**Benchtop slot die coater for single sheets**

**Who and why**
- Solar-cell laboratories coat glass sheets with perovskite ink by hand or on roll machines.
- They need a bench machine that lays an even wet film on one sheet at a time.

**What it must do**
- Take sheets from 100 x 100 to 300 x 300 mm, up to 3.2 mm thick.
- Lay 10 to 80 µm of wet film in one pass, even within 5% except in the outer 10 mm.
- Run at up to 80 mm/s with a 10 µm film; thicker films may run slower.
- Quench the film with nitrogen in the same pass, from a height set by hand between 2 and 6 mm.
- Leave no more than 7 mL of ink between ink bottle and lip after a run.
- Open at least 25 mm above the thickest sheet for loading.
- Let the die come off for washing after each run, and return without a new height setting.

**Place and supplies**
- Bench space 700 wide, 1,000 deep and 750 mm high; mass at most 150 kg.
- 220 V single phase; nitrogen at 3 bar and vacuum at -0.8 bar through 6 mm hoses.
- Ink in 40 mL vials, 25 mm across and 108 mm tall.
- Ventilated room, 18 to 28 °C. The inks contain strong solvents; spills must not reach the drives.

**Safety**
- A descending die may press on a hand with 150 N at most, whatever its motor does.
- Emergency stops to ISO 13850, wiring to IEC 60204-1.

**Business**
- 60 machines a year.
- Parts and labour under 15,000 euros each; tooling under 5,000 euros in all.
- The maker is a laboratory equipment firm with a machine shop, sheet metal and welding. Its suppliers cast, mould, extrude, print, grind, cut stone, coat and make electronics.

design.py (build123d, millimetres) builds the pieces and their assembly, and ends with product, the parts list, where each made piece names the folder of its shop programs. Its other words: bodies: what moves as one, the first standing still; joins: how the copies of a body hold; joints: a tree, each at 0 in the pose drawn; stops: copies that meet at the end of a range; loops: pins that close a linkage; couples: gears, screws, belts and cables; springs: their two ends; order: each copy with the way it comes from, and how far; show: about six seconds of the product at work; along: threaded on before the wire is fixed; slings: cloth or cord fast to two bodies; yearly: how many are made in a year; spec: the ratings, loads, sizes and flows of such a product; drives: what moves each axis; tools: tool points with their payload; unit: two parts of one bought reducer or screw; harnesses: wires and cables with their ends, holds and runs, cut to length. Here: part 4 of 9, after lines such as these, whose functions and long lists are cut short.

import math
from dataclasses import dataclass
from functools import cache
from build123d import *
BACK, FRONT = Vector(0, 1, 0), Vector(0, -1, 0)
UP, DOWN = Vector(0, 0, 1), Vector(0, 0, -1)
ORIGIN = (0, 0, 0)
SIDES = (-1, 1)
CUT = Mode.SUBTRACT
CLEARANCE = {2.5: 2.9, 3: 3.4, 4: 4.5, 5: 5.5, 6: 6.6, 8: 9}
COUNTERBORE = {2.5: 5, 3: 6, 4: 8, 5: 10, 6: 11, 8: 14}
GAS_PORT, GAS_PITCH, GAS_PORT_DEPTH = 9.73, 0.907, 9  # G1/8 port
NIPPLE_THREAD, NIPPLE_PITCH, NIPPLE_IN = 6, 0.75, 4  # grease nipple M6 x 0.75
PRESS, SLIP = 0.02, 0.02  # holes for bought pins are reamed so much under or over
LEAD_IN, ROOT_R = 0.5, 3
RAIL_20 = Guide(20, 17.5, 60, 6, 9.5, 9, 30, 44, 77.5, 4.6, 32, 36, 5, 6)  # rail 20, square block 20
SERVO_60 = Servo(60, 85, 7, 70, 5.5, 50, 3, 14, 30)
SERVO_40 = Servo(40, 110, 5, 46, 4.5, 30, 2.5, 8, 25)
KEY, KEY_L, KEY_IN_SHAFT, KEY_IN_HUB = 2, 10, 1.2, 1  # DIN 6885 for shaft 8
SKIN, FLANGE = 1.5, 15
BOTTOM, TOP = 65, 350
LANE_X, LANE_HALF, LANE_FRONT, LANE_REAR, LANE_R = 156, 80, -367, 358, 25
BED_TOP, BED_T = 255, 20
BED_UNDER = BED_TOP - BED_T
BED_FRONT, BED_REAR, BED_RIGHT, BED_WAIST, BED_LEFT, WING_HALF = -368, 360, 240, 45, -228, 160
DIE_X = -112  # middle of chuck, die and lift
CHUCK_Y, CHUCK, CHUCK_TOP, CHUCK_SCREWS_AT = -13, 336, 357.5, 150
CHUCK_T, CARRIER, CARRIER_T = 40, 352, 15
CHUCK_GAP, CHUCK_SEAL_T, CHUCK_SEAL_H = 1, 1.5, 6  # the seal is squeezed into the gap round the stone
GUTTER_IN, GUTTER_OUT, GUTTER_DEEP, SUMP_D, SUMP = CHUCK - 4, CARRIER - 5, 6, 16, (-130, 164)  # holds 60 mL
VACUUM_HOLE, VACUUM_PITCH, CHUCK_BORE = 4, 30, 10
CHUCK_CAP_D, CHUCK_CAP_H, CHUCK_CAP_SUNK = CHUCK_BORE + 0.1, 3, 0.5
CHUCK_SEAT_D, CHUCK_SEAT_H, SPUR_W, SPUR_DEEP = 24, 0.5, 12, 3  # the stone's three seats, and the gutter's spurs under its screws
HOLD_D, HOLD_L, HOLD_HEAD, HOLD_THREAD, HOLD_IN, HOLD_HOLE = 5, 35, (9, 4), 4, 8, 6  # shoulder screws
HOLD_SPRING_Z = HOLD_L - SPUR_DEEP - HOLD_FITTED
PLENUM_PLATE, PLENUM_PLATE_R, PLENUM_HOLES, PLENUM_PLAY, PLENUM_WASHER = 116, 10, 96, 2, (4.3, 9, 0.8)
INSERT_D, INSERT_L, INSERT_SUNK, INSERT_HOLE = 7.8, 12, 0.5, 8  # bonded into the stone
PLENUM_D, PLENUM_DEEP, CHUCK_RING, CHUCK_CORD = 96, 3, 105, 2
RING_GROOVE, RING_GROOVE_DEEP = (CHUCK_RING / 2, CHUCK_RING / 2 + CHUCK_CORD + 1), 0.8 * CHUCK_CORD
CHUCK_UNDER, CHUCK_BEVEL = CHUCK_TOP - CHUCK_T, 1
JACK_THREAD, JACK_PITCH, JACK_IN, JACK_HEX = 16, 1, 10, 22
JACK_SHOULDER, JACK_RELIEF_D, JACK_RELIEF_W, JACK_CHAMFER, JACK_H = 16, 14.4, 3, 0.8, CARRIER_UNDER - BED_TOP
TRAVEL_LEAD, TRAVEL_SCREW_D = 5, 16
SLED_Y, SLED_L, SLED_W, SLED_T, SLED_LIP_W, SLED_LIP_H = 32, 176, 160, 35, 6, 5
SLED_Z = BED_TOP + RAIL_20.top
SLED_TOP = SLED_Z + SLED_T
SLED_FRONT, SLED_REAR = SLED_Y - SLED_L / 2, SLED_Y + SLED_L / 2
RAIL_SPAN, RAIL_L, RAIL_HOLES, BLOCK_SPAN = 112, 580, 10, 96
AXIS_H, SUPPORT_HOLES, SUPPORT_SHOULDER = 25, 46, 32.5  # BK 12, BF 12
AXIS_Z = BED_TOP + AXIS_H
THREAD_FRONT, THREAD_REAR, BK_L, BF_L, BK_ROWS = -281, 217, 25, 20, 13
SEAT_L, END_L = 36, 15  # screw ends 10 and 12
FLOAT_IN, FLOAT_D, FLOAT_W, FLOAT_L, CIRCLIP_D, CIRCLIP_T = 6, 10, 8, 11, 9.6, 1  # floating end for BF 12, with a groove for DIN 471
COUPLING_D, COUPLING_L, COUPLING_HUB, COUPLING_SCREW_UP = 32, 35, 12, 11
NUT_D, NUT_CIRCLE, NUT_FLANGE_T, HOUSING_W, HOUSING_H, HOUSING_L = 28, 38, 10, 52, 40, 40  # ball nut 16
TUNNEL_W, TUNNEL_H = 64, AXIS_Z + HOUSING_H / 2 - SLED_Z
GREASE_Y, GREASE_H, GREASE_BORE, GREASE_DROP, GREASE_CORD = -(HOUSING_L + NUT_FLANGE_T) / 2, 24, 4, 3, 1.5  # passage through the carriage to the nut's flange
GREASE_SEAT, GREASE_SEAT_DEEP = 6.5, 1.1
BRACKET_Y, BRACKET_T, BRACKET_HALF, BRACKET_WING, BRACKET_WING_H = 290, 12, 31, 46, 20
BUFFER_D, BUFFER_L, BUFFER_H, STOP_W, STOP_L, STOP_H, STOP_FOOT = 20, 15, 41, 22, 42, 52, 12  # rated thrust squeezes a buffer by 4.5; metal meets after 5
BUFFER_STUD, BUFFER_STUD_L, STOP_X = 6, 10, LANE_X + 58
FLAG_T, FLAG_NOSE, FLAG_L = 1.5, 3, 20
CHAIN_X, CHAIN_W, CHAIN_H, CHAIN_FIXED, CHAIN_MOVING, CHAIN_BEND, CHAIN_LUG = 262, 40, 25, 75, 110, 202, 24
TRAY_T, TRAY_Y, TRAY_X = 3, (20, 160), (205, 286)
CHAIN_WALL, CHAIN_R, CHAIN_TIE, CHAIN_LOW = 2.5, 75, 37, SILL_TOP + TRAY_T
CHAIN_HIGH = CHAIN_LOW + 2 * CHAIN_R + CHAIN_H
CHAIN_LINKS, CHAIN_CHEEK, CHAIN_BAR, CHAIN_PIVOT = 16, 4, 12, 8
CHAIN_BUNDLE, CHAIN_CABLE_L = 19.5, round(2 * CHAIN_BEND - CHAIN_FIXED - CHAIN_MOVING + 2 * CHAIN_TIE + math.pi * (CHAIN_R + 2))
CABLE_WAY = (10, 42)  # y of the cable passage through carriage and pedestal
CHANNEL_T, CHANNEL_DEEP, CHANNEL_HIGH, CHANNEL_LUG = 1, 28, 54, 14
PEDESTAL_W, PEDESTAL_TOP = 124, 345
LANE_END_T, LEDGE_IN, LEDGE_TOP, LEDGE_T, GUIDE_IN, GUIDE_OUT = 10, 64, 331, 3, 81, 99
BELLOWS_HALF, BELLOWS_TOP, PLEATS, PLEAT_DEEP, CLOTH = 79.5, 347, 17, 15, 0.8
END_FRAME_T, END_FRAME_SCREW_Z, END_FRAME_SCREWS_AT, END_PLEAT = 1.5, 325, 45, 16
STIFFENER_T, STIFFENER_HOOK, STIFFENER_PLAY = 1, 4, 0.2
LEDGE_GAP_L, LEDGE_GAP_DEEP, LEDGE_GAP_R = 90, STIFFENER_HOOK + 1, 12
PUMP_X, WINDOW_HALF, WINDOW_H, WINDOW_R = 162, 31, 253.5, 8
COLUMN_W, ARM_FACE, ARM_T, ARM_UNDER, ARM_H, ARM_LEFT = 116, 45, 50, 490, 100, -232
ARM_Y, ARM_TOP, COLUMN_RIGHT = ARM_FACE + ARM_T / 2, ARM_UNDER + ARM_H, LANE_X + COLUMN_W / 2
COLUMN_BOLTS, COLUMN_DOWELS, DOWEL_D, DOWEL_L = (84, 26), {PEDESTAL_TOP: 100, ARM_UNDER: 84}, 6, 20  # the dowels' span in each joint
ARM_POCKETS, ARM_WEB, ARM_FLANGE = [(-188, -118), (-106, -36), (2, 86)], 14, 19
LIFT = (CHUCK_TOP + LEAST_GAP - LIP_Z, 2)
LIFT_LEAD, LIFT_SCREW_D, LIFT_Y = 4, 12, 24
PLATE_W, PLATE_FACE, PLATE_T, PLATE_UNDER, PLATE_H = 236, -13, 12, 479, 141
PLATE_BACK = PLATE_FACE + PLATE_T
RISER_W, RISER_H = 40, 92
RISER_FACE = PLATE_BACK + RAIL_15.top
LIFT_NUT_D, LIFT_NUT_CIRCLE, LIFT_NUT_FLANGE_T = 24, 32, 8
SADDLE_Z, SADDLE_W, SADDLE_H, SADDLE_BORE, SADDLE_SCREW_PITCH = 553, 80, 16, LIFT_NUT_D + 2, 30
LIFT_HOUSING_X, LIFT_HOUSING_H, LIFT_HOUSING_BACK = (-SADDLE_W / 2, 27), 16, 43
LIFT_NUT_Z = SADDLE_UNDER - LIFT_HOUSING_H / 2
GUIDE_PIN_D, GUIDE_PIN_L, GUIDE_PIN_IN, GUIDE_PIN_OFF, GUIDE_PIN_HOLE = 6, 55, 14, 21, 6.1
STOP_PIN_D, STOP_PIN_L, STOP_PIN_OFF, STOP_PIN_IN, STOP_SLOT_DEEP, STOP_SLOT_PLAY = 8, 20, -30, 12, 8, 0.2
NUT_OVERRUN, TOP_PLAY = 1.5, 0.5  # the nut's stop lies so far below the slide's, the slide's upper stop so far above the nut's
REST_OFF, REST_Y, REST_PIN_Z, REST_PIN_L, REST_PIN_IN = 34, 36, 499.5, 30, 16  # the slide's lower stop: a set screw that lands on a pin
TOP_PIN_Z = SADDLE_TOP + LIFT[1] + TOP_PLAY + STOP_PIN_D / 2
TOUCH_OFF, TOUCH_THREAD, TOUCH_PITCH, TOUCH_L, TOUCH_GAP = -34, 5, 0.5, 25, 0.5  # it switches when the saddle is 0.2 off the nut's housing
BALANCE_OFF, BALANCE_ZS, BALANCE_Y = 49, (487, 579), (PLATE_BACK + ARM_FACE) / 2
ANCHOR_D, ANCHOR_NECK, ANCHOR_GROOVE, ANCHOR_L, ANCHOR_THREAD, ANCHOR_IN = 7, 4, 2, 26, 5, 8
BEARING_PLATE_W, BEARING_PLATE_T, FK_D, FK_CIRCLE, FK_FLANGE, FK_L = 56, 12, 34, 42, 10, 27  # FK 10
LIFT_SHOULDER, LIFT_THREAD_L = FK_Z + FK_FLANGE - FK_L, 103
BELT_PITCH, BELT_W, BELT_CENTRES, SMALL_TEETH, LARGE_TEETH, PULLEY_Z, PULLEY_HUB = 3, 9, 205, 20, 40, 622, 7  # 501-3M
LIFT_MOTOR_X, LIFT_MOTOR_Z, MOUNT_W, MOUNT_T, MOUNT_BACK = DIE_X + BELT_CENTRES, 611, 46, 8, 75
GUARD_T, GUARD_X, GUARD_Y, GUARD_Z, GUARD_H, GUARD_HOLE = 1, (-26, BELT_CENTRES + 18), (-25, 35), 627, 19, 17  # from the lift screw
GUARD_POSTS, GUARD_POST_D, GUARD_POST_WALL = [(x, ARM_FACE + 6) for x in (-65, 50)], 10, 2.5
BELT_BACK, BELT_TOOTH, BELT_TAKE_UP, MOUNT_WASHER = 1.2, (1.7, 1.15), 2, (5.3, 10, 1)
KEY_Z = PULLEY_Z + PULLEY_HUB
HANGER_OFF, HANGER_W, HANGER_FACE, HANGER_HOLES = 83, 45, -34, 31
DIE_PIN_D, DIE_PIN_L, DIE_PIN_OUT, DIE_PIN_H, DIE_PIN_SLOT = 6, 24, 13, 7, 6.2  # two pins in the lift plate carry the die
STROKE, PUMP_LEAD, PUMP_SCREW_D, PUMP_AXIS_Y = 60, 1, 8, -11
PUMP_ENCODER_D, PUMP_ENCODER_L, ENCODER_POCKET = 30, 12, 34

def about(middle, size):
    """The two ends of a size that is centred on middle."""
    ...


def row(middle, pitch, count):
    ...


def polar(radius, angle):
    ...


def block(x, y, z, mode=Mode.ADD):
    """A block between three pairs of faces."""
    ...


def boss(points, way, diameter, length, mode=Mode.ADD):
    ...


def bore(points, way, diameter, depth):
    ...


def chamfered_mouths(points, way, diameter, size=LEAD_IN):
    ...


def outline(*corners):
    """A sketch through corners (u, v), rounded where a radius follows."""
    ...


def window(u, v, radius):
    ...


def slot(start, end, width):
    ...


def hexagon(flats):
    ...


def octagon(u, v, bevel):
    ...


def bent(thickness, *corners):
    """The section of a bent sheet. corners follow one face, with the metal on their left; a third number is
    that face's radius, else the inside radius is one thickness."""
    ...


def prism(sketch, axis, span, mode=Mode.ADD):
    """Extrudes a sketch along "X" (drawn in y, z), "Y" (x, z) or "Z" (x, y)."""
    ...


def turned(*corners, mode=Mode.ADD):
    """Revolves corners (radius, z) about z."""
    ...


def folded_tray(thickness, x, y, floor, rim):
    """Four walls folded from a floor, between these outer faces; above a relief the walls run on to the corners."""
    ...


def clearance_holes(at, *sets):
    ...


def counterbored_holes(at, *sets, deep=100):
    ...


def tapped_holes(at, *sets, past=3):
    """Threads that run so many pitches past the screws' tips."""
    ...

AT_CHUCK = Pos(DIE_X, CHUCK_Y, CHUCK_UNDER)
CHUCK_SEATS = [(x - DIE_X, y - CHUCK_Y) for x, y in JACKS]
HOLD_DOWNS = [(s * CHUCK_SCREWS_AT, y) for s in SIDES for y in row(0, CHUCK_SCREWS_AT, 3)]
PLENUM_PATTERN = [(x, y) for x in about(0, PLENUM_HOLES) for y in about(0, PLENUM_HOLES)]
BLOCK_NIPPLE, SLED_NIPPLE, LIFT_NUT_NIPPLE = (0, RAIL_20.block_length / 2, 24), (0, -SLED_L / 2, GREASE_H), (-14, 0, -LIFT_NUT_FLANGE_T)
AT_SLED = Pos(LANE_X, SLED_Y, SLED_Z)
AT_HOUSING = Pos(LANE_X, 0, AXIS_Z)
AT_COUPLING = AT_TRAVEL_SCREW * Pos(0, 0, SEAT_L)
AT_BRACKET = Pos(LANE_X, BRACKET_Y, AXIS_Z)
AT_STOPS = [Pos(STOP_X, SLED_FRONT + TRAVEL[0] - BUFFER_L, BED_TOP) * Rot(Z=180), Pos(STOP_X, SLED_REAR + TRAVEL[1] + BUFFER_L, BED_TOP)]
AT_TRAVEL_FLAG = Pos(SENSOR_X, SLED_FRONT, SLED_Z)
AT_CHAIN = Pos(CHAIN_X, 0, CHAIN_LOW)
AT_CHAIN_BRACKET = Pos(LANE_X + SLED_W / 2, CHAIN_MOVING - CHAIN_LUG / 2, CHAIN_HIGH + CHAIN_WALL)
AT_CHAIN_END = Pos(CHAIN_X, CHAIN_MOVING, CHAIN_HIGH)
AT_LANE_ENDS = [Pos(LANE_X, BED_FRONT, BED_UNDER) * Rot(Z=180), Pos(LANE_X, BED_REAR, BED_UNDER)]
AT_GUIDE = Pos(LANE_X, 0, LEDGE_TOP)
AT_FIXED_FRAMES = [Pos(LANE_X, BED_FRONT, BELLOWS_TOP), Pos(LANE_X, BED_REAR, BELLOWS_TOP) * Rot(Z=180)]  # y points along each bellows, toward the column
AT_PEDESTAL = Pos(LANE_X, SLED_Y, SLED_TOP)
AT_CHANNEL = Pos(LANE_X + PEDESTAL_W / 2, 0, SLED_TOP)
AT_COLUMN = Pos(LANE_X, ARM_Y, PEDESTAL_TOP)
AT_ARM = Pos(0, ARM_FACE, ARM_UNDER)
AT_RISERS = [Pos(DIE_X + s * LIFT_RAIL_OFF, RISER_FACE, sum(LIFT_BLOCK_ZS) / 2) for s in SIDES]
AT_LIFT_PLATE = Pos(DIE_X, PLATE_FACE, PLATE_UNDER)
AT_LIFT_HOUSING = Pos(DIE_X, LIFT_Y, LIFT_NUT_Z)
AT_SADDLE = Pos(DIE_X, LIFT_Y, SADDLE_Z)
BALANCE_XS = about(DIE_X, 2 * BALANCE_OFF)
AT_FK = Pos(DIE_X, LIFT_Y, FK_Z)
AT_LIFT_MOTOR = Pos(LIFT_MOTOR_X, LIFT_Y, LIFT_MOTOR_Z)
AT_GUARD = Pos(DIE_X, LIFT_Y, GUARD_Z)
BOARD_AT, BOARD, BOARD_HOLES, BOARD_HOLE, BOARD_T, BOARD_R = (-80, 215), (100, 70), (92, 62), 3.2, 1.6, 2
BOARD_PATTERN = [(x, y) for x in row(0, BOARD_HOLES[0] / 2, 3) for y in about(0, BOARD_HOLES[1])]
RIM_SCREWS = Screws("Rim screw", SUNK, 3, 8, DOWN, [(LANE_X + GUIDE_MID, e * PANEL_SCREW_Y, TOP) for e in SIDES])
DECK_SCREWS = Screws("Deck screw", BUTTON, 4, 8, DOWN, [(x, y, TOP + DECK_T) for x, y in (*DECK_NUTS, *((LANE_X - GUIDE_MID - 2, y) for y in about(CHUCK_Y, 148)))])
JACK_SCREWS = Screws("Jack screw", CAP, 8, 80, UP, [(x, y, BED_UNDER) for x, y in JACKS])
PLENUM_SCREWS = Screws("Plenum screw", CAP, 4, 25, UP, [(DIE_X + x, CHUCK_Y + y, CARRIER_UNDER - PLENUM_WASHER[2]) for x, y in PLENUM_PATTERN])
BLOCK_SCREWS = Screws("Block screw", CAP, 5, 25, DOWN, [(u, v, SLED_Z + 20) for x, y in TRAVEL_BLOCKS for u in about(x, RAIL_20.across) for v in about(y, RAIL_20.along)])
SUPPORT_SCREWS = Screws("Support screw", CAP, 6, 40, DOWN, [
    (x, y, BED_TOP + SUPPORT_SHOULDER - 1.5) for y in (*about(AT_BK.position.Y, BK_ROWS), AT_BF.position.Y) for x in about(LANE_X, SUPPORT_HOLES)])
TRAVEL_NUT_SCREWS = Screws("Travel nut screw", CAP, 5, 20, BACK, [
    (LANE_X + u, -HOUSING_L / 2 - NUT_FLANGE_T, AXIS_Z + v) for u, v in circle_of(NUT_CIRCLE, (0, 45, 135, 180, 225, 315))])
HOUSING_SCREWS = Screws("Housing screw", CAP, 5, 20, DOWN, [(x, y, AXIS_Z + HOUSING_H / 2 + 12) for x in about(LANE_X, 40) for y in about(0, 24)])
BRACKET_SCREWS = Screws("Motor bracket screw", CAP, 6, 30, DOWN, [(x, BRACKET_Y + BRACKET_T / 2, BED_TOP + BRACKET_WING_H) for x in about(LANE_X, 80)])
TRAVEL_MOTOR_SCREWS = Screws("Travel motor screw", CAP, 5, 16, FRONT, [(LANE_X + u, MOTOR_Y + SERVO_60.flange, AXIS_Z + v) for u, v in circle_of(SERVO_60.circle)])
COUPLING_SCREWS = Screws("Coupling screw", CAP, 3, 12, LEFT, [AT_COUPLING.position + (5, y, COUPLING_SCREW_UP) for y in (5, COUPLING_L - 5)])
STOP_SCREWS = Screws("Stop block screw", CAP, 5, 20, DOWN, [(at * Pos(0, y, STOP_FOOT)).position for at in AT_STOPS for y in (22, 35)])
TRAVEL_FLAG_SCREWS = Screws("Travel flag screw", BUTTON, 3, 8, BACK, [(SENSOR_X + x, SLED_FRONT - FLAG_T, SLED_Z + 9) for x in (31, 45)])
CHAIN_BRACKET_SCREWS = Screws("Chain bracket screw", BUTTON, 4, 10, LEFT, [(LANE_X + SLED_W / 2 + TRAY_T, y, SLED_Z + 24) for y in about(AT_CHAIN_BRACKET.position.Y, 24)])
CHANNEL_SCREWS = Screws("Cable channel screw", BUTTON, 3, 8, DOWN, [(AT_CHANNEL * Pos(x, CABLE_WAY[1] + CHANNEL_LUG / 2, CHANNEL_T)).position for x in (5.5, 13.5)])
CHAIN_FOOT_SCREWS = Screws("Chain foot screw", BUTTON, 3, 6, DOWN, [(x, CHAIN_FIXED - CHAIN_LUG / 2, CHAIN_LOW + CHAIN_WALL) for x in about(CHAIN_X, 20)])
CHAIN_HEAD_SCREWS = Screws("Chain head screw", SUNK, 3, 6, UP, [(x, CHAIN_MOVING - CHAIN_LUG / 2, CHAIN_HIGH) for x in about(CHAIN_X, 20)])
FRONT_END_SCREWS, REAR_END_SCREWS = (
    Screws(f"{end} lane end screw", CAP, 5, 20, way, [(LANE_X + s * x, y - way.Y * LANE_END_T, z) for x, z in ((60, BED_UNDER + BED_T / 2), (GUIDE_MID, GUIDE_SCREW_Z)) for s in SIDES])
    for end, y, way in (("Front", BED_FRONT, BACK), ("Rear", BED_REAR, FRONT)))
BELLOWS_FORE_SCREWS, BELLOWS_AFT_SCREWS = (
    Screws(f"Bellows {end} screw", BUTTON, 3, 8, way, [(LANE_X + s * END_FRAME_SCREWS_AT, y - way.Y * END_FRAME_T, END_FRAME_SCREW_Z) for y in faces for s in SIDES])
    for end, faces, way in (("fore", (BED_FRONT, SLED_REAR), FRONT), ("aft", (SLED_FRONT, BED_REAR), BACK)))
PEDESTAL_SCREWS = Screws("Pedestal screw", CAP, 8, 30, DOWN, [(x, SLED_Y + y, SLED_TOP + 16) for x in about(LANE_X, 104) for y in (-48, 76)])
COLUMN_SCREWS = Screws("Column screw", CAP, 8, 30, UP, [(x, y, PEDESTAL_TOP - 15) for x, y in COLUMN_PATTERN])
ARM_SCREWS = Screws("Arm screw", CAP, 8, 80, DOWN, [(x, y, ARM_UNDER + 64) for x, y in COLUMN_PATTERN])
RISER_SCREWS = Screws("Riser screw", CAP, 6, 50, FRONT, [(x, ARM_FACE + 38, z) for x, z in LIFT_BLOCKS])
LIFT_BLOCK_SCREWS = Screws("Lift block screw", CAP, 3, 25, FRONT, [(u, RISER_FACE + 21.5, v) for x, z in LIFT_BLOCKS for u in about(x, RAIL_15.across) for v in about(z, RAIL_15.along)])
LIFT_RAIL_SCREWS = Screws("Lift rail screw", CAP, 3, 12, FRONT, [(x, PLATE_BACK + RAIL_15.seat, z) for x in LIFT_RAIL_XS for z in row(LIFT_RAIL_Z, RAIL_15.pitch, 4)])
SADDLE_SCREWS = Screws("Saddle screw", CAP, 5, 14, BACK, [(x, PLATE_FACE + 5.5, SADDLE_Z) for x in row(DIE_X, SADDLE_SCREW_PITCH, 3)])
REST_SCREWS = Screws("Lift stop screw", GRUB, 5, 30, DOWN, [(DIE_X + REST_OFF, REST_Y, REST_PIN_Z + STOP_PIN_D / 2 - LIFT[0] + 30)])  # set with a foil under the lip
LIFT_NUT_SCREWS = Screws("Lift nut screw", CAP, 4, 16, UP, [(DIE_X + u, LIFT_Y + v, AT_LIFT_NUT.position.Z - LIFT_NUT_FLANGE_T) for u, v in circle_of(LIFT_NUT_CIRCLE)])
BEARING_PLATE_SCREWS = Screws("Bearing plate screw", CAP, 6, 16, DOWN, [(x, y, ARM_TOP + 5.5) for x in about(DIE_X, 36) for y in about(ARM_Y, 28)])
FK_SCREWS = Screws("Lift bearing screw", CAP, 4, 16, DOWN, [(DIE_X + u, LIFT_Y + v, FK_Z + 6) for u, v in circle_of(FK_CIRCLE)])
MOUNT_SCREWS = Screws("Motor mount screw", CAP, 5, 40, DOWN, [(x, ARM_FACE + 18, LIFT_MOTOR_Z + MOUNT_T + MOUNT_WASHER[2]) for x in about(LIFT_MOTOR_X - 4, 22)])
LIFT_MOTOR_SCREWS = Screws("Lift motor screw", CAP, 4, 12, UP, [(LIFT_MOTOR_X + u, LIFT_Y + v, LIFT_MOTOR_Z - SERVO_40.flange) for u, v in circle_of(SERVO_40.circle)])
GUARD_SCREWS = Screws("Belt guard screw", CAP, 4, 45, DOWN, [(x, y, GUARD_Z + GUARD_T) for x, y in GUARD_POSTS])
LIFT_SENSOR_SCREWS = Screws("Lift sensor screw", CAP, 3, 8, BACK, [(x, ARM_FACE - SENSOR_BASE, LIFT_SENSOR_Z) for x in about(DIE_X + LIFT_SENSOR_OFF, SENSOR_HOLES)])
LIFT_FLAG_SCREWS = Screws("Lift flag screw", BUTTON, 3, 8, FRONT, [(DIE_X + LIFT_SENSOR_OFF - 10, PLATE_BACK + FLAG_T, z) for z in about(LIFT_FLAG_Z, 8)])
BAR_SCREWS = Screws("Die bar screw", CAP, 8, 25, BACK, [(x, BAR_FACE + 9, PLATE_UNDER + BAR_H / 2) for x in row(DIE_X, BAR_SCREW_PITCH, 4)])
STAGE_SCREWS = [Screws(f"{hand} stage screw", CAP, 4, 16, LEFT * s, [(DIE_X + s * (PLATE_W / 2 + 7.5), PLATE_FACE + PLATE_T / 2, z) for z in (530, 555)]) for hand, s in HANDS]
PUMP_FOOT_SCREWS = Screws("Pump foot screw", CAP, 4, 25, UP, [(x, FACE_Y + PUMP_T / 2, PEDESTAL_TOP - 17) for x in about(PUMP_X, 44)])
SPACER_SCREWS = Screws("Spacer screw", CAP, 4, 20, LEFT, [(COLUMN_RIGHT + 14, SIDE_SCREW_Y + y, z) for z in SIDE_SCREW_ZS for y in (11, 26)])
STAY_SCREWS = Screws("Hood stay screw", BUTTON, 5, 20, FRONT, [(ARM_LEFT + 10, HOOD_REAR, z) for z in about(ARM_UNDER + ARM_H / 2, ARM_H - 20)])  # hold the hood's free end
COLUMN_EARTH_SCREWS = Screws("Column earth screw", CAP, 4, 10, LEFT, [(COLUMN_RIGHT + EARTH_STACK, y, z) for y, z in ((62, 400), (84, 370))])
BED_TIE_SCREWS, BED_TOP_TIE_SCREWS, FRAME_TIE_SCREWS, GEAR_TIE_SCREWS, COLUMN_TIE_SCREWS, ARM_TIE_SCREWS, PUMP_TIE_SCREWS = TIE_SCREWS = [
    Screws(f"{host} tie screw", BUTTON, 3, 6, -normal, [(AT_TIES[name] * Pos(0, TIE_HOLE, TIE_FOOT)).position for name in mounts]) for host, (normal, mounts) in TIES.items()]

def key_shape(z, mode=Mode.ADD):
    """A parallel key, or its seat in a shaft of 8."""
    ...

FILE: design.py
def make_interface_board():
    with BuildPart() as board:
        prism(window(about(0, BOARD[0]), about(0, BOARD[1]), BOARD_R), "Z", (0, BOARD_T))
        bore([(x, y, 0) for x, y in BOARD_PATTERN], UP, BOARD_HOLE, BOARD_T)
    return board.part


# ================================================================ chuck
def make_chuck():
    with BuildPart() as chuck:
        block(about(0, CHUCK), about(0, CHUCK), (0, CHUCK_T))
        chamfer(chuck.edges().group_by(Axis.Z)[-1], CHUCK_BEVEL)
        with GridLocations(VACUUM_PITCH, VACUUM_PITCH, 3, 3):
            Hole(VACUUM_HOLE / 2)
        with Locations(*[(x, y, CHUCK_T) for x, y in HOLD_DOWNS]):
            CounterBoreHole(HOLD_HOLE / 2, CHUCK_BORE / 2, CHUCK_T - HOLD_SPRING_Z)
        bore([(x, y, 0) for x, y in PLENUM_PATTERN], UP, INSERT_HOLE, INSERT_SUNK + INSERT_L)
    return chuck.part


def make_chuck_carrier():
    """The stone touches it only on a seat over each of the three jacks, and slips there as the aluminium grows. Its gutter catches and drains
    what gets past the stone's seal or down its screws."""
    with BuildPart() as carrier:
        prism(window(about(0, CARRIER), about(0, CARRIER), 5), "Z", (-CARRIER_T, -CHUCK_SEAT_H))
        boss([(x, y, 0) for x, y in CHUCK_SEATS], DOWN, CHUCK_SEAT_D, CHUCK_SEAT_H)
        opening = about(0, PLENUM_PLATE + 2 * PLENUM_PLAY)
        prism(window(opening, opening, PLENUM_PLATE_R + PLENUM_PLAY), "Z", (-CARRIER_T, 0), CUT)
        with BuildSketch():
            RectangleRounded(GUTTER_OUT, GUTTER_OUT, 5)
            RectangleRounded(GUTTER_IN, GUTTER_IN, 2, mode=CUT)
            with Locations(SUMP):
                Circle(SUMP_D / 2)
        extrude(amount=-GUTTER_DEEP, mode=CUT)
        for x, y in HOLD_DOWNS:
            prism(slot((x, y), (math.copysign(GUTTER_IN / 2 + 1, x), y), SPUR_W), "Z", (-SPUR_DEEP, 0), CUT)
        bore([(x, y, 0) for x, y in HOLD_DOWNS], DOWN, HOLD_THREAD, CARRIER_T)
        bore([(*SUMP, 0)], DOWN, GAS_PORT, CARRIER_T)  # G1/8 port
        tapped_holes(AT_CHUCK, JACK_SCREWS, past=8)
    return carrier.part


def make_plenum_plate():
    """Hangs on the stone alone, so that neither the vacuum nor the O-ring's squeeze loads the stone's seats."""
    inner, outer = RING_GROOVE
    with BuildPart() as plate:
        prism(window(about(0, PLENUM_PLATE), about(0, PLENUM_PLATE), PLENUM_PLATE_R), "Z", (-CARRIER_T, 0))
        bore([ORIGIN], DOWN, PLENUM_D, PLENUM_DEEP)
        turned((inner, 0), (inner, -RING_GROOVE_DEEP), (outer, -RING_GROOVE_DEEP), (outer, 0), mode=CUT)
        bore([ORIGIN], DOWN, GAS_PORT, CARRIER_T)  # G1/8 port
        clearance_holes(AT_CHUCK, PLENUM_SCREWS)
    return plate.part


@cache
def make_chuck_screw():
    """Shoulder screw: it seats on the carrier, and holds the stone only through the spring under its head."""
    (head, high), r, stud = HOLD_HEAD, HOLD_D / 2, HOLD_THREAD / 2
    with BuildPart() as screw:
        turned((0, -HOLD_IN), (stud, -HOLD_IN), (stud, 0), (r, 0), (r, HOLD_L), (head / 2, HOLD_L), (head / 2, HOLD_L + high, 0.4), (0, HOLD_L + high))
        prism(hexagon(r), "Z", (HOLD_L + high - r, HOLD_L + high), CUT)
    return screw.part


def make_chuck_seal():
    """Soft tape of expanded PTFE round the stone, which no solvent swells; it lets the jacks level the chuck."""
    with BuildPart() as seal:
        with BuildSketch():
            RectangleRounded(CHUCK + 2 * CHUCK_SEAL_T, CHUCK + 2 * CHUCK_SEAL_T, CHUCK_SEAL_T)
            Rectangle(CHUCK, CHUCK, mode=CUT)
        extrude(amount=CHUCK_SEAL_H)
    return seal.part


@cache
def make_chuck_cap():
    """Closes a counterbore under the sheet's corner. A shouldered drift sets it below the lapped face, and clear of the screw's head."""
    with BuildPart() as cap:
        boss([ORIGIN], UP, CHUCK_CAP_D, CHUCK_CAP_H)
        chamfer(cap.edges().sort_by(Axis.Z).first, LEAD_IN)
    return cap.part


@cache
def make_jack():
    """Hollow levelling screw; the hold-down screw passes through it."""
    r, neck, relief = JACK_THREAD / 2, JACK_RELIEF_D / 2, JACK_SHOULDER - JACK_RELIEF_W
    with BuildPart() as jack:
        turned((0, -JACK_IN), (r - JACK_CHAMFER, -JACK_IN), (r, JACK_CHAMFER - JACK_IN), (r, relief), (neck, relief), (neck, JACK_SHOULDER), (0, JACK_SHOULDER))
        prism(hexagon(JACK_HEX), "Z", (JACK_SHOULDER, JACK_H))
        Hole(CLEARANCE[8] / 2)
    return jack.part


# ================================================================ travel axis
def make_carriage():
    lip = -(RAIL_SPAN + RAIL_20.block_width) / 2
    with BuildPart() as carriage:
        prism(window((lip - SLED_LIP_W, SLED_W / 2), about(0, SLED_L), 3), "Z", (-SLED_LIP_H, SLED_T))
        block((lip, SLED_W / 2), about(0, SLED_L), (-SLED_LIP_H, 0), CUT)  # leaves a shoulder for the first rail's blocks
        block(about(0, TUNNEL_W), about(0, SLED_L), (0, TUNNEL_H), CUT)  # passes over the screw's supports
        prism(window((32, SLED_W), [y - SLED_Y for y in CABLE_WAY], 8), "Z", (0, SLED_T), CUT)
        counterbored_holes(AT_SLED, BLOCK_SCREWS, HOUSING_SCREWS)
        bore([SLED_NIPPLE], BACK, NIPPLE_THREAD, 2 * NIPPLE_IN)
        bore([SLED_NIPPLE], BACK, GREASE_BORE, GREASE_Y - SLED_FRONT + GREASE_DROP)
        for size, deep in ((GREASE_DROP, GREASE_H - TUNNEL_H), (GREASE_SEAT, GREASE_SEAT_DEEP)):
            bore([(0, GREASE_Y - SLED_Y, TUNNEL_H)], UP, size, deep)
        tapped_holes(AT_SLED, PEDESTAL_SCREWS, TRAVEL_FLAG_SCREWS, CHAIN_BRACKET_SCREWS, CHANNEL_SCREWS)
    return carriage.part


def make_travel_nut_housing():  # nut housing 16
    with BuildPart() as housing:
        Box(HOUSING_W, HOUSING_L, HOUSING_H)
        bore([(0, -HOUSING_L / 2, 0)], BACK, NUT_D, HOUSING_L)
        chamfered_mouths([(0, -HOUSING_L / 2, 0)], BACK, NUT_D)
        tapped_holes(AT_HOUSING, TRAVEL_NUT_SCREWS, HOUSING_SCREWS)
    return housing.part


def make_ball_nut(at, screws, d, body, length, flange, flange_t, flats, nipple=None, oil_hole=0):
    with BuildPart() as nut:
        boss([ORIGIN], DOWN, flange, flange_t)
        block(about(0, flange), about(0, flats), (-flange_t, 0), Mode.INTERSECT)
        boss([ORIGIN], UP, body - 0.02, length - flange_t)
        Hole(d / 2 + 0.03)
        clearance_holes(at, screws)
        if nipple:
            bore([nipple], UP, NIPPLE_THREAD, NIPPLE_IN + 2)
        if oil_hole:
            bore([(0, 0, -flange_t / 2)], FRONT, oil_hole, flange)
    return nut.part


def make_travel_screw():  # screw end 12
    shoulder = THREAD_FRONT - FLOAT_IN - THREAD_REAR
    with BuildPart() as screw:
        turned((0, shoulder - FLOAT_L), (FLOAT_D / 2, shoulder - FLOAT_L), (FLOAT_D / 2, shoulder), (TRAVEL_SCREW_D / 2, shoulder), (TRAVEL_SCREW_D / 2, 0),
               (6, 0), (6, SEAT_L), (5, SEAT_L), (5, SEAT_L + END_L), (0, SEAT_L + END_L))
        groove = (shoulder - FLOAT_W - CIRCLIP_T - 0.1, shoulder - FLOAT_W)
        turned(*((CIRCLIP_D / 2, z) for z in groove), *((FLOAT_D, z) for z in groove[::-1]), mode=CUT)
    return screw.part


def make_circlip():
    eyes = [(x, CIRCLIP_D / 2 + 1.3) for x in about(0, 4)]
    with BuildPart() as clip:
        with BuildSketch():
            with Locations((0, -0.4)):
                Circle(CIRCLIP_D / 2 + 1.4)
            with Locations(*eyes):
                Circle(1.7)
                Circle(0.75, mode=CUT)
            Circle(CIRCLIP_D / 2, mode=CUT)
            Rectangle(1, CIRCLIP_D, align=(Align.CENTER, Align.MIN), mode=CUT)
        extrude(amount=CIRCLIP_T)
    return clip.part


def make_screw_support(at, length, seat):  # BK 12, BF 12
    with BuildPart() as support:
        block(about(0, 60), about(0, length), (0, SUPPORT_SHOULDER))
        block(about(0, 34), about(0, length), (0, 43))
        bore([(0, -length / 2, AXIS_H)], BACK, seat + 0.06, length)
        counterbored_holes(at, SUPPORT_SCREWS)
    return support.part


def make_bearing_nut(d, flats):
    with BuildPart() as nut:
        prism(octagon(about(0, flats), about(0, flats), 2), "Z", (0, 8))
        Hole(d / 2)
    return nut.part


def make_coupling():
    """Disc coupling; a screw across each hub's slit draws it shut on its shaft."""
    r, waist, hubs = COUPLING_D / 2, COUPLING_D / 2 - 3, (COUPLING_HUB, COUPLING_L - COUPLING_HUB)
    with BuildPart() as coupling:
        turned((5, 0), (r, 0), (r, hubs[0]), (waist, hubs[0]), (waist, hubs[1]), (r, hubs[1]), (r, COUPLING_L),
               (SERVO_60.shaft / 2, COUPLING_L), (SERVO_60.shaft / 2, END_L + 2), (5, END_L + 2))
        for span in ((0, hubs[0] - 2), (hubs[1] + 2, COUPLING_L)):
            block(about(0, 1), (-r, 0), span, CUT)
        seats, way = COUPLING_SCREWS.seen_from(AT_COUPLING)
        bore(seats, -way, COUNTERBORE[COUPLING_SCREWS.d], r)
        bore(seats, way, CLEARANCE[COUPLING_SCREWS.d], seats[0].X)
        bore(seats, way, COUPLING_SCREWS.d, COUPLING_D)
    return coupling.part


def make_motor_bracket():  # servo 60 input
    foot = -AXIS_H
    side = [(BRACKET_HALF, -BRACKET_HALF), (BRACKET_HALF, foot), (BRACKET_WING, foot), (BRACKET_WING, foot + BRACKET_WING_H),
            (BRACKET_HALF, foot + BRACKET_WING_H, ROOT_R), (BRACKET_HALF, BRACKET_HALF)]
    with BuildPart() as bracket:
        prism(outline(*side, *((-c[0], *c[1:]) for c in side[::-1])), "Y", (0, BRACKET_T))
        bore([ORIGIN], BACK, SERVO_60.spigot, BRACKET_T)
        chamfered_mouths([(0, BRACKET_T, 0)], FRONT, SERVO_60.spigot)
        clearance_holes(AT_BRACKET, BRACKET_SCREWS)
        tapped_holes(AT_BRACKET, TRAVEL_MOTOR_SCREWS, past=5)
    return bracket.part


@cache
def make_stop_block():
    upright = 12
    with BuildPart() as stop:
        prism(outline((0, 0), (STOP_L, 0), (STOP_L, STOP_FOOT), (upright, STOP_FOOT, 5), (upright, STOP_H), (0, STOP_H)), "X", about(0, STOP_W))
        bore([(0, 0, BUFFER_H)], BACK, BUFFER_STUD, upright)
        clearance_holes(AT_STOPS[1], STOP_SCREWS)
    return stop.part


@cache
def make_buffer():
    with BuildPart() as buffer:
        turned((0, -BUFFER_STUD_L), (BUFFER_STUD / 2, -BUFFER_STUD_L), (BUFFER_STUD / 2, 0), (BUFFER_D / 2, 0), (BUFFER_D / 2, BUFFER_L, 1), (0, BUFFER_L))
    return buffer.part


def make_travel_flag():
    blade = BED_TOP + 8 - SLED_Z
    with BuildPart() as flag:
        prism(bent(FLAG_T, (-FLAG_T / 2, FLAG_L), (-FLAG_T / 2, -FLAG_T), (52, -FLAG_T)), "Z", (2, 16))
        block(about(0, FLAG_T), (FLAG_NOSE, FLAG_L), (blade, 2))
        clearance_holes(AT_TRAVEL_FLAG, TRAVEL_FLAG_SCREWS)
    return flag.part


def make_chain_bracket():
    with BuildPart() as bracket:
        prism(bent(TRAY_T, (0, 25), (0, 0), (CHAIN_X + CHAIN_W / 2 - AT_CHAIN_BRACKET.position.X, 0)), "Y", about(0, 40))
        clearance_holes(AT_CHAIN_BRACKET, CHAIN_BRACKET_SCREWS)
        tapped_holes(AT_CHAIN_BRACKET, CHAIN_HEAD_SCREWS)
    return bracket.part


def make_cable_channel():
    """Leads the cables from the chain up into the hood, and keeps them off the bellows guide that passes over them."""
    front, rear = CABLE_WAY[0] + 0.5, CABLE_WAY[1] - 0.5
    back, wall, mouth = -22, -2, CHAIN_X - AT_CHANNEL.position.X
    with BuildPart() as channel:
        block((back, mouth), (front, front + CHANNEL_T), (-CHANNEL_DEEP, -4))
        prism(bent(CHANNEL_T, (front + CHANNEL_T, -10), (front + CHANNEL_T, 0), (CABLE_WAY[1] + CHANNEL_LUG, 0)), "X", (1, mouth))
        prism(bent(CHANNEL_T, (wall - CHANNEL_T, CHANNEL_HIGH), (wall - CHANNEL_T, 0), (mouth, 0)), "Y", (front + 3 * CHANNEL_T, rear))
        prism(bent(CHANNEL_T, (back, front), (wall, front), (wall, rear)), "Z", (PEDESTAL_TOP - SLED_TOP, CHANNEL_HIGH))
        clearance_holes(AT_CHANNEL, CHANNEL_SCREWS)
    return channel.part


def chain_band(inset, overrun=0):
    """The chain's loop seen from the side, less inset on its outer and inner face."""
    radius = (CHAIN_HIGH - CHAIN_LOW) / 2
    with BuildSketch(mode=Mode.PRIVATE) as band:
        with Locations((CHAIN_BEND, radius)):
            Circle(radius - inset)
            Circle(radius - CHAIN_H + inset, mode=CUT)
            Rectangle(radius, 2 * radius, align=(Align.MAX, Align.CENTER), mode=CUT)
        for start, z in ((CHAIN_FIXED, CHAIN_H / 2), (CHAIN_MOVING, 2 * radius - CHAIN_H / 2)):
            with Locations((CHAIN_BEND, z)):
                Rectangle(CHAIN_BEND - start + overrun, CHAIN_H - 2 * inset, align=(Align.MAX, Align.CENTER))
    return band.sketch


def along_chain(distance):
    """The place so far along the chain's middle line from its fixed end; its z points into the loop."""
    past = distance - (CHAIN_BEND - CHAIN_FIXED)
    in_bend = min(max(past, 0), math.pi * CHAIN_R)
    return Pos(0, CHAIN_BEND, CHAIN_R + CHAIN_H / 2) * Rot(X=math.degrees(in_bend / CHAIN_R)) * Pos(0, past - in_bend, -CHAIN_R)


def make_energy_chain():
    """Each link has two cheeks and two cross bars."""
    pitch = (2 * CHAIN_BEND - CHAIN_FIXED - CHAIN_MOVING + math.pi * CHAIN_R) / CHAIN_LINKS
    inside = CHAIN_W - 2 * CHAIN_CHEEK
    with BuildPart() as chain:
        prism(chain_band(0), "X", about(0, CHAIN_W))
        prism(chain_band(CHAIN_WALL, 1), "X", about(0, inside), CUT)
        with Locations(*[along_chain(k * pitch) for k in range(1, CHAIN_LINKS)]):  # hinges
            Box(inside, pitch - CHAIN_BAR, 2 * CHAIN_H, mode=CUT)
            with Locations(*[(0, 0, s * CHAIN_H / 2) for s in SIDES]):
                Box(CHAIN_W, 1.5, CHAIN_H - CHAIN_PIVOT - 4, mode=CUT)
            with Locations(*[(s * CHAIN_W / 2, 0, 0) for s in SIDES]):
                Cylinder(CHAIN_PIVOT / 2, 2, rotation=(0, 90, 0), mode=CUT)
        block(about(0, CHAIN_W), (CHAIN_FIXED - CHAIN_LUG, CHAIN_FIXED), (0, CHAIN_WALL))
        clearance_holes(AT_CHAIN, CHAIN_FOOT_SCREWS)
    return chain.part


def make_chain_end():
    """End bracket, with a slotted tongue for the cable tie."""
    with BuildPart() as end:
        block(about(0, CHAIN_W), (-CHAIN_TIE - 6, CHAIN_LUG), (0, CHAIN_WALL))
        for x in about(0, CHAIN_BUNDLE):
            block(about(x, 5), about(-CHAIN_TIE, 7), (0, CHAIN_WALL), CUT)
        clearance_holes(AT_CHAIN_END, CHAIN_HEAD_SCREWS)
    return end.part


@cache
def make_lane_end():
    """Stands on the bed's end; carries both bellows guides and one end of a bellows."""
    top, arch, ear, leg = BELLOWS_TOP - BED_UNDER, AXIS_Z + 33 - BED_UNDER, LEDGE_TOP - 7 - BED_UNDER, 72
    side = [(42, arch, 6), (42, 0), (leg, 0), (leg, ear, 6), (GUIDE_OUT, ear), (GUIDE_OUT, top)]
    with BuildPart() as end:
        prism(outline(*side, *((-c[0], *c[1:]) for c in side[::-1])), "Y", (0, LANE_END_T))
        clearance_holes(AT_LANE_ENDS[1], REAR_END_SCREWS)
        tapped_holes(AT_LANE_ENDS[1], BELLOWS_AFT_SCREWS, past=8)
    return end.part


def bellows_guide(side):
    """An angle on whose ledge the pleats slide; the cabinet's top lies on its wall. A bellows, unscrewed and folded up, lifts out through the gap in the ledge."""
    top = TOP - SKIN - LEDGE_TOP
    section = [(LEDGE_IN, -LEDGE_T), (GUIDE_OUT, -LEDGE_T), (GUIDE_OUT, top), (GUIDE_IN, top), (GUIDE_IN, 0), (LEDGE_IN, 0)]
    prism(outline(*[(side * u, v) for u, v in section]), "Y", (BED_FRONT, BED_REAR))
    gap = sorted(side * (LEDGE_IN + LEDGE_GAP_DEEP - u) for u in (0, 3 * LEDGE_GAP_R))
    prism(window(gap, about(SLED_Y, LEDGE_GAP_L), LEDGE_GAP_R), "Z", (-LEDGE_T, 0), CUT)
    tapped_holes(AT_GUIDE, FRONT_END_SCREWS, REAR_END_SCREWS)


def make_left_guide():
    with BuildPart() as guide:
        bellows_guide(-1)
        block((-GUIDE_OUT, -GUIDE_IN), about(CHUCK_Y, CHUCK), (0, TOP - LEDGE_TOP))  # land under the deck's strip
        tapped_holes(AT_GUIDE, DECK_SCREWS)
    return guide.part


RIM_THREADS = [seat + DOWN * SKIN for seat in RIM_SCREWS.seen_from(AT_GUIDE)[0]]


def make_right_guide():
    with BuildPart() as guide:
        bellows_guide(1)
        tapped_holes(AT_GUIDE, RIM_SCREWS)
        chamfered_mouths(RIM_THREADS, DOWN, RIM_SCREWS.d)  # room for the countersunk heads
    return guide.part


@cache
def make_bellows_frame():
    with BuildPart() as frame:
        block(about(0, 2 * BELLOWS_HALF), (0, END_FRAME_T), (-PLEAT_DEEP, 0))
        block(about(0, 2 * END_FRAME_SCREWS_AT + 16), (0, END_FRAME_T), (END_FRAME_SCREW_Z - 4 - BELLOWS_TOP, 0))
        clearance_holes(AT_FIXED_FRAMES[0], BELLOWS_FORE_SCREWS)
    return frame.part


def stiffener(y):
    """Carries a crest of the cloth; it slides on the guides' ledges and hooks under them."""
    ledge, edge = LEDGE_TOP - BELLOWS_TOP, LEDGE_IN - STIFFENER_PLAY
    under = ledge - LEDGE_T - STIFFENER_PLAY
    side = [(BELLOWS_HALF, 0), (BELLOWS_HALF, ledge), (edge, ledge), (edge, under), (edge + STIFFENER_HOOK, under),
            (edge + STIFFENER_HOOK, under - STIFFENER_HOOK), (edge - STIFFENER_HOOK, under - STIFFENER_HOOK), (edge - 2 * STIFFENER_HOOK, ledge)]
    prism(outline(*side, *((-u, v) for u, v in side[::-1])), "Y", (y, y + STIFFENER_T))


@cache
def make_bellows_stiffener():
    with BuildPart() as plate:
        stiffener(0)
    return plate.part


@cache
def make_pleats(start, end, count):
    """A stretch of flat way cover; the stiffeners between its pleats are drawn in one with the cloth."""
    pitch = (end - start + STIFFENER_T) / count
    with BuildPart() as pleats:
        for k in range(count):
            fold = [(y, -PLEAT_DEEP * (n % 2)) for n, y in enumerate(row(start + k * pitch + (pitch - STIFFENER_T) / 2, (pitch - STIFFENER_T) / 2, 3))]
            prism(outline(*fold, *((y, z - CLOTH) for y, z in fold[::-1])), "X", about(0, 2 * BELLOWS_HALF))
            if k:
                stiffener(fold[0][0] - STIFFENER_T)
    return pleats.part


def make_bellows(length):
    return make_pleats(END_FRAME_T + END_PLEAT + STIFFENER_T, length - END_FRAME_T, PLEATS - 1)


# ================================================================ column, arm and lift
def dowel_holes(at, z, way, fit=SLIP):
    bore([Vector(x, ARM_Y, z) - at.position for x in about(LANE_X, COLUMN_DOWELS[z])], way, DOWEL_D + fit, DOWEL_L / 2 + 2)

def make_pedestal():
    high = PEDESTAL_TOP - SLED_TOP
    with BuildPart() as pedestal:
        block(about(0, PEDESTAL_W), about(0, SLED_L), (0, high))
        prism(window((32, PEDESTAL_W), [y - SLED_Y for y in CABLE_WAY], 8), "Z", (0, high), CUT)
        dowel_holes(AT_PEDESTAL, PEDESTAL_TOP, DOWN)
        bore([(PUMP_X - LANE_X, PUMP_AXIS_Y - SLED_Y, high)], DOWN, ENCODER_POCKET, PUMP_ENCODER_L)
        counterbored_holes(AT_PEDESTAL, PEDESTAL_SCREWS, COLUMN_SCREWS, PUMP_FOOT_SCREWS)
        tapped_holes(AT_PEDESTAL, BELLOWS_FORE_SCREWS, BELLOWS_AFT_SCREWS)
    return pedestal.part


def make_column():
    high = ARM_UNDER - PEDESTAL_TOP
    with BuildPart() as column:
        block(about(0, COLUMN_W), about(0, ARM_T), (0, high))
        prism(window(about(0, 60), (24, high - 24), 10), "Y", (ARM_WEB - ARM_T / 2, ARM_T / 2), CUT)
        dowel_holes(AT_COLUMN, PEDESTAL_TOP, UP, -PRESS)
        dowel_holes(AT_COLUMN, ARM_UNDER, DOWN, -PRESS)
        tapped_holes(AT_COLUMN, COLUMN_SCREWS, ARM_SCREWS, SPACER_SCREWS, COLUMN_TIE_SCREWS, COLUMN_EARTH_SCREWS)
    return column.part


def make_arm():
    pin_x, pin_z = DIE_X + STOP_PIN_OFF, LIFT_NUT_Z - ARM_UNDER
    with BuildPart() as arm:
        block((ARM_LEFT, COLUMN_RIGHT), (0, ARM_T), (0, ARM_H))
        for span in ARM_POCKETS:
            prism(window(span, (ARM_FLANGE, ARM_H - ARM_FLANGE), 10), "Y", (ARM_WEB, ARM_T), CUT)
        ends = (pin_z + LIFT[0] - NUT_OVERRUN + STOP_SLOT_PLAY, pin_z + LIFT[1] - STOP_SLOT_PLAY)
        prism(slot(*((pin_x, z) for z in ends), STOP_PIN_D + 2 * STOP_SLOT_PLAY), "Y", (0, STOP_SLOT_DEEP), CUT)  # its ends stop the nut
        for x, z, deep in ((DIE_X, TOP_PIN_Z, STOP_PIN_IN), (DIE_X + REST_OFF, REST_PIN_Z, REST_PIN_IN)):  # these pins stop the slide
            bore([(x, 0, z - ARM_UNDER)], BACK, STOP_PIN_D - PRESS, deep + 1)
        bore([(x, 0, BALANCE_ZS[1] - ARM_UNDER) for x in BALANCE_XS], BACK, ANCHOR_THREAD, ANCHOR_IN + 3)
        dowel_holes(AT_ARM, ARM_UNDER, UP)
        counterbored_holes(AT_ARM, ARM_SCREWS, RISER_SCREWS)
        tapped_holes(AT_ARM, BEARING_PLATE_SCREWS, MOUNT_SCREWS, GUARD_SCREWS, LIFT_SENSOR_SCREWS, SPACER_SCREWS, STAY_SCREWS, COLUMN_TIE_SCREWS, ARM_TIE_SCREWS)
    return arm.part


@cache
def make_riser():
    """Sets two ball blocks off the arm, so that the ball screw has room between them."""
    with BuildPart() as riser:
        block(about(0, RISER_W), (0, ARM_FACE - RISER_FACE), about(0, RISER_H))
        counterbored_holes(AT_RISERS[0], LIFT_BLOCK_SCREWS)
        tapped_holes(AT_RISERS[0], RISER_SCREWS)
    return riser.part


def make_lift_plate():
    with BuildPart() as plate:
        block(about(0, PLATE_W), (0, PLATE_T), (0, PLATE_H))
        bore([(s * HANGER_OFF, 0, DIE_PIN_H) for s in SIDES], BACK, DIE_PIN_D - PRESS, PLATE_T)
        bore([(s * BALANCE_OFF, 0, BALANCE_ZS[0] - PLATE_UNDER) for s in SIDES], BACK, ANCHOR_THREAD, PLATE_T)
        counterbored_holes(AT_LIFT_PLATE, SADDLE_SCREWS)
        tapped_holes(AT_LIFT_PLATE, BAR_SCREWS, LIFT_RAIL_SCREWS, LIFT_FLAG_SCREWS, *STAGE_SCREWS)
    return plate.part


def make_lift_nut_housing():
    """It only pushes the saddle up: when the lip meets a sheet or a finger, the nut runs on alone, over its whole stroke if need be."""
    back = LIFT_HOUSING_BACK - LIFT_Y
    with BuildPart() as housing:
        block(LIFT_HOUSING_X, (PLATE_BACK + 2 - LIFT_Y, back), about(0, LIFT_HOUSING_H))
        Hole(LIFT_NUT_D / 2)
        chamfered_mouths([(0, 0, -LIFT_HOUSING_H / 2)], UP, LIFT_NUT_D)
        bore([(STOP_PIN_OFF, back, 0)], FRONT, STOP_PIN_D - PRESS, STOP_PIN_IN + 1)
        with GridLocations(2 * GUIDE_PIN_OFF, 0, 2, 1):
            Hole((GUIDE_PIN_D - PRESS) / 2)
        tapped_holes(AT_LIFT_HOUSING, LIFT_NUT_SCREWS)
    return housing.part


def make_lift_saddle():
    """Rests on the nut's housing with what the balance springs leave of the slide's weight; that is all the lip can press with."""
    with BuildPart() as saddle:
        block(about(0, SADDLE_W), (PLATE_BACK - LIFT_Y, LIFT_HOUSING_BACK - LIFT_Y), about(0, SADDLE_H))
        Hole(SADDLE_BORE / 2)
        with GridLocations(2 * GUIDE_PIN_OFF, 0, 2, 1):
            Hole(GUIDE_PIN_HOLE / 2)
        with Locations((TOUCH_OFF, 0)):
            Hole(TOUCH_THREAD / 2)
        tapped_holes(AT_SADDLE, SADDLE_SCREWS, REST_SCREWS)
    return saddle.part


def make_lift_screw():  # screw end 10
    with BuildPart() as screw:
        turned((0, -LIFT_THREAD_L), (LIFT_SCREW_D / 2, -LIFT_THREAD_L), (LIFT_SCREW_D / 2, 0), (5, 0), (5, SEAT_L), (4, SEAT_L), (4, SEAT_L + END_L), (0, SEAT_L + END_L))
        block((-4, 4), (-4, -3.5), (SEAT_L + 1, SEAT_L + END_L), CUT)
        key_shape(KEY_Z - LIFT_SHOULDER, CUT)
    return screw.part


def make_bearing_plate():  # FK 10 mount
    with BuildPart() as plate:
        prism(window(about(0, BEARING_PLATE_W), (PLATE_BACK + 2 - LIFT_Y, ARM_FACE + ARM_T - LIFT_Y), 4), "Z", (-BEARING_PLATE_T, 0))
        Hole(FK_D / 2)
        chamfered_mouths([ORIGIN], DOWN, FK_D)
        counterbored_holes(AT_FK, BEARING_PLATE_SCREWS)
        tapped_holes(AT_FK, FK_SCREWS)
    return plate.part


def make_lift_bearing():  # FK 10
    with BuildPart() as unit:
        prism(octagon(about(0, 42), about(0, 42), 4), "Z", (0, FK_FLANGE))
        boss([ORIGIN], DOWN, FK_D - 0.02, FK_L - FK_FLANGE)
        Hole(7.53)
        counterbored_holes(AT_FK, FK_SCREWS)
    return unit.part


def make_motor_mount():  # servo 40 input
    """Slides along the arm's top to tension the belt."""
    front, step, back, foot = -SERVO_40.size / 2 - 1, ARM_FACE - LIFT_Y + 4, MOUNT_BACK - LIFT_Y, ARM_TOP - LIFT_MOTOR_Z
    with BuildPart() as mount:
        prism(outline((front, 0), (step, 0, ROOT_R), (step, foot), (back, foot), (back, MOUNT_T), (front, MOUNT_T)), "X", about(0, MOUNT_W))
        Hole(SERVO_40.spigot / 2)
        chamfered_mouths([ORIGIN], UP, SERVO_40.spigot)
        for seat in MOUNT_SCREWS.seen_from(AT_LIFT_MOTOR)[0]:
            prism(slot((seat.X - BELT_TAKE_UP, seat.Y), (seat.X + BELT_TAKE_UP, seat.Y), 6), "Z", (foot, MOUNT_T), CUT)
        tapped_holes(AT_LIFT_MOTOR, LIFT_MOTOR_SCREWS)
    return mount.part


def pulley_radius(teeth):
    return (BELT_PITCH * teeth / math.pi - 0.76) / 2


def make_pulley(teeth):  # 3M
    radius, toothed = pulley_radius(teeth), (PULLEY_HUB + 1, PULLEY_HUB + BELT_W + 2)
    with BuildPart() as pulley:
        turned((4, 0), (7.5, 0), (7.5, PULLEY_HUB), (radius + 2.5, PULLEY_HUB), (radius + 2.5, toothed[0]), (radius, toothed[0]),
               (radius, toothed[1]), (radius + 2.5, toothed[1]), (radius + 2.5, toothed[1] + 1), (4, toothed[1] + 1))
        bore([(*polar(radius - 0.3, 360 * (k + 0.5) / teeth), toothed[0]) for k in range(teeth)], UP, 1.8, BELT_W + 1)
        bore([(0, 0, PULLEY_HUB / 2)], FRONT, 3, 8)
        block(about(0, KEY), (0, SERVO_40.shaft / 2 + KEY_IN_HUB), (0, toothed[1] + 1), CUT)
    return pulley.part


def make_lift_belt():
    large, small = pulley_radius(LARGE_TEETH), pulley_radius(SMALL_TEETH)
    angle, (wide, high) = math.degrees(math.acos((large - small) / BELT_CENTRES)), BELT_TOOTH
    with BuildPart() as belt:
        with BuildSketch():
            for back, mode in ((BELT_BACK, Mode.ADD), (0, CUT)):
                (a, b), (c, d) = polar(large + back, angle), polar(small + back, angle)
                Polygon((a, -b), (BELT_CENTRES + c, -d), (BELT_CENTRES + c, d), (a, b), align=None, mode=mode)
                Circle(large + back, mode=mode)
                with Locations((BELT_CENTRES, 0)):
                    Circle(small + back, mode=mode)
            with Locations(*[Rot(Z=s * angle) * Pos(large, -s * BELT_PITCH * k) for s in SIDES for k in range(3, BELT_CENTRES // BELT_PITCH - 1)]):
                SlotOverall(2 * high, wide)  # the teeth in mesh are left out
        extrude(amount=BELT_W)
    return belt.part


def make_belt_guard():
    """A tray round the belt, which the hood's top closes; it also keeps the belt's dust off the wet film."""
    with BuildPart() as guard:
        folded_tray(GUARD_T, GUARD_X, GUARD_Y, 0, GUARD_H)
        bore([ORIGIN], UP, GUARD_HOLE, GUARD_T)
        prism(slot((BELT_CENTRES - BELT_TAKE_UP, 0), (BELT_CENTRES + BELT_TAKE_UP, 0), GUARD_HOLE), "Z", (0, GUARD_T), CUT)
        clearance_holes(AT_GUARD, GUARD_SCREWS)
    return guard.part


@cache
def make_guard_post():
    with BuildPart() as post:
        boss([ORIGIN], UP, GUARD_POST_D, GUARD_Z - ARM_TOP)
        Hole(GUARD_POST_D / 2 - GUARD_POST_WALL)
    return post.part
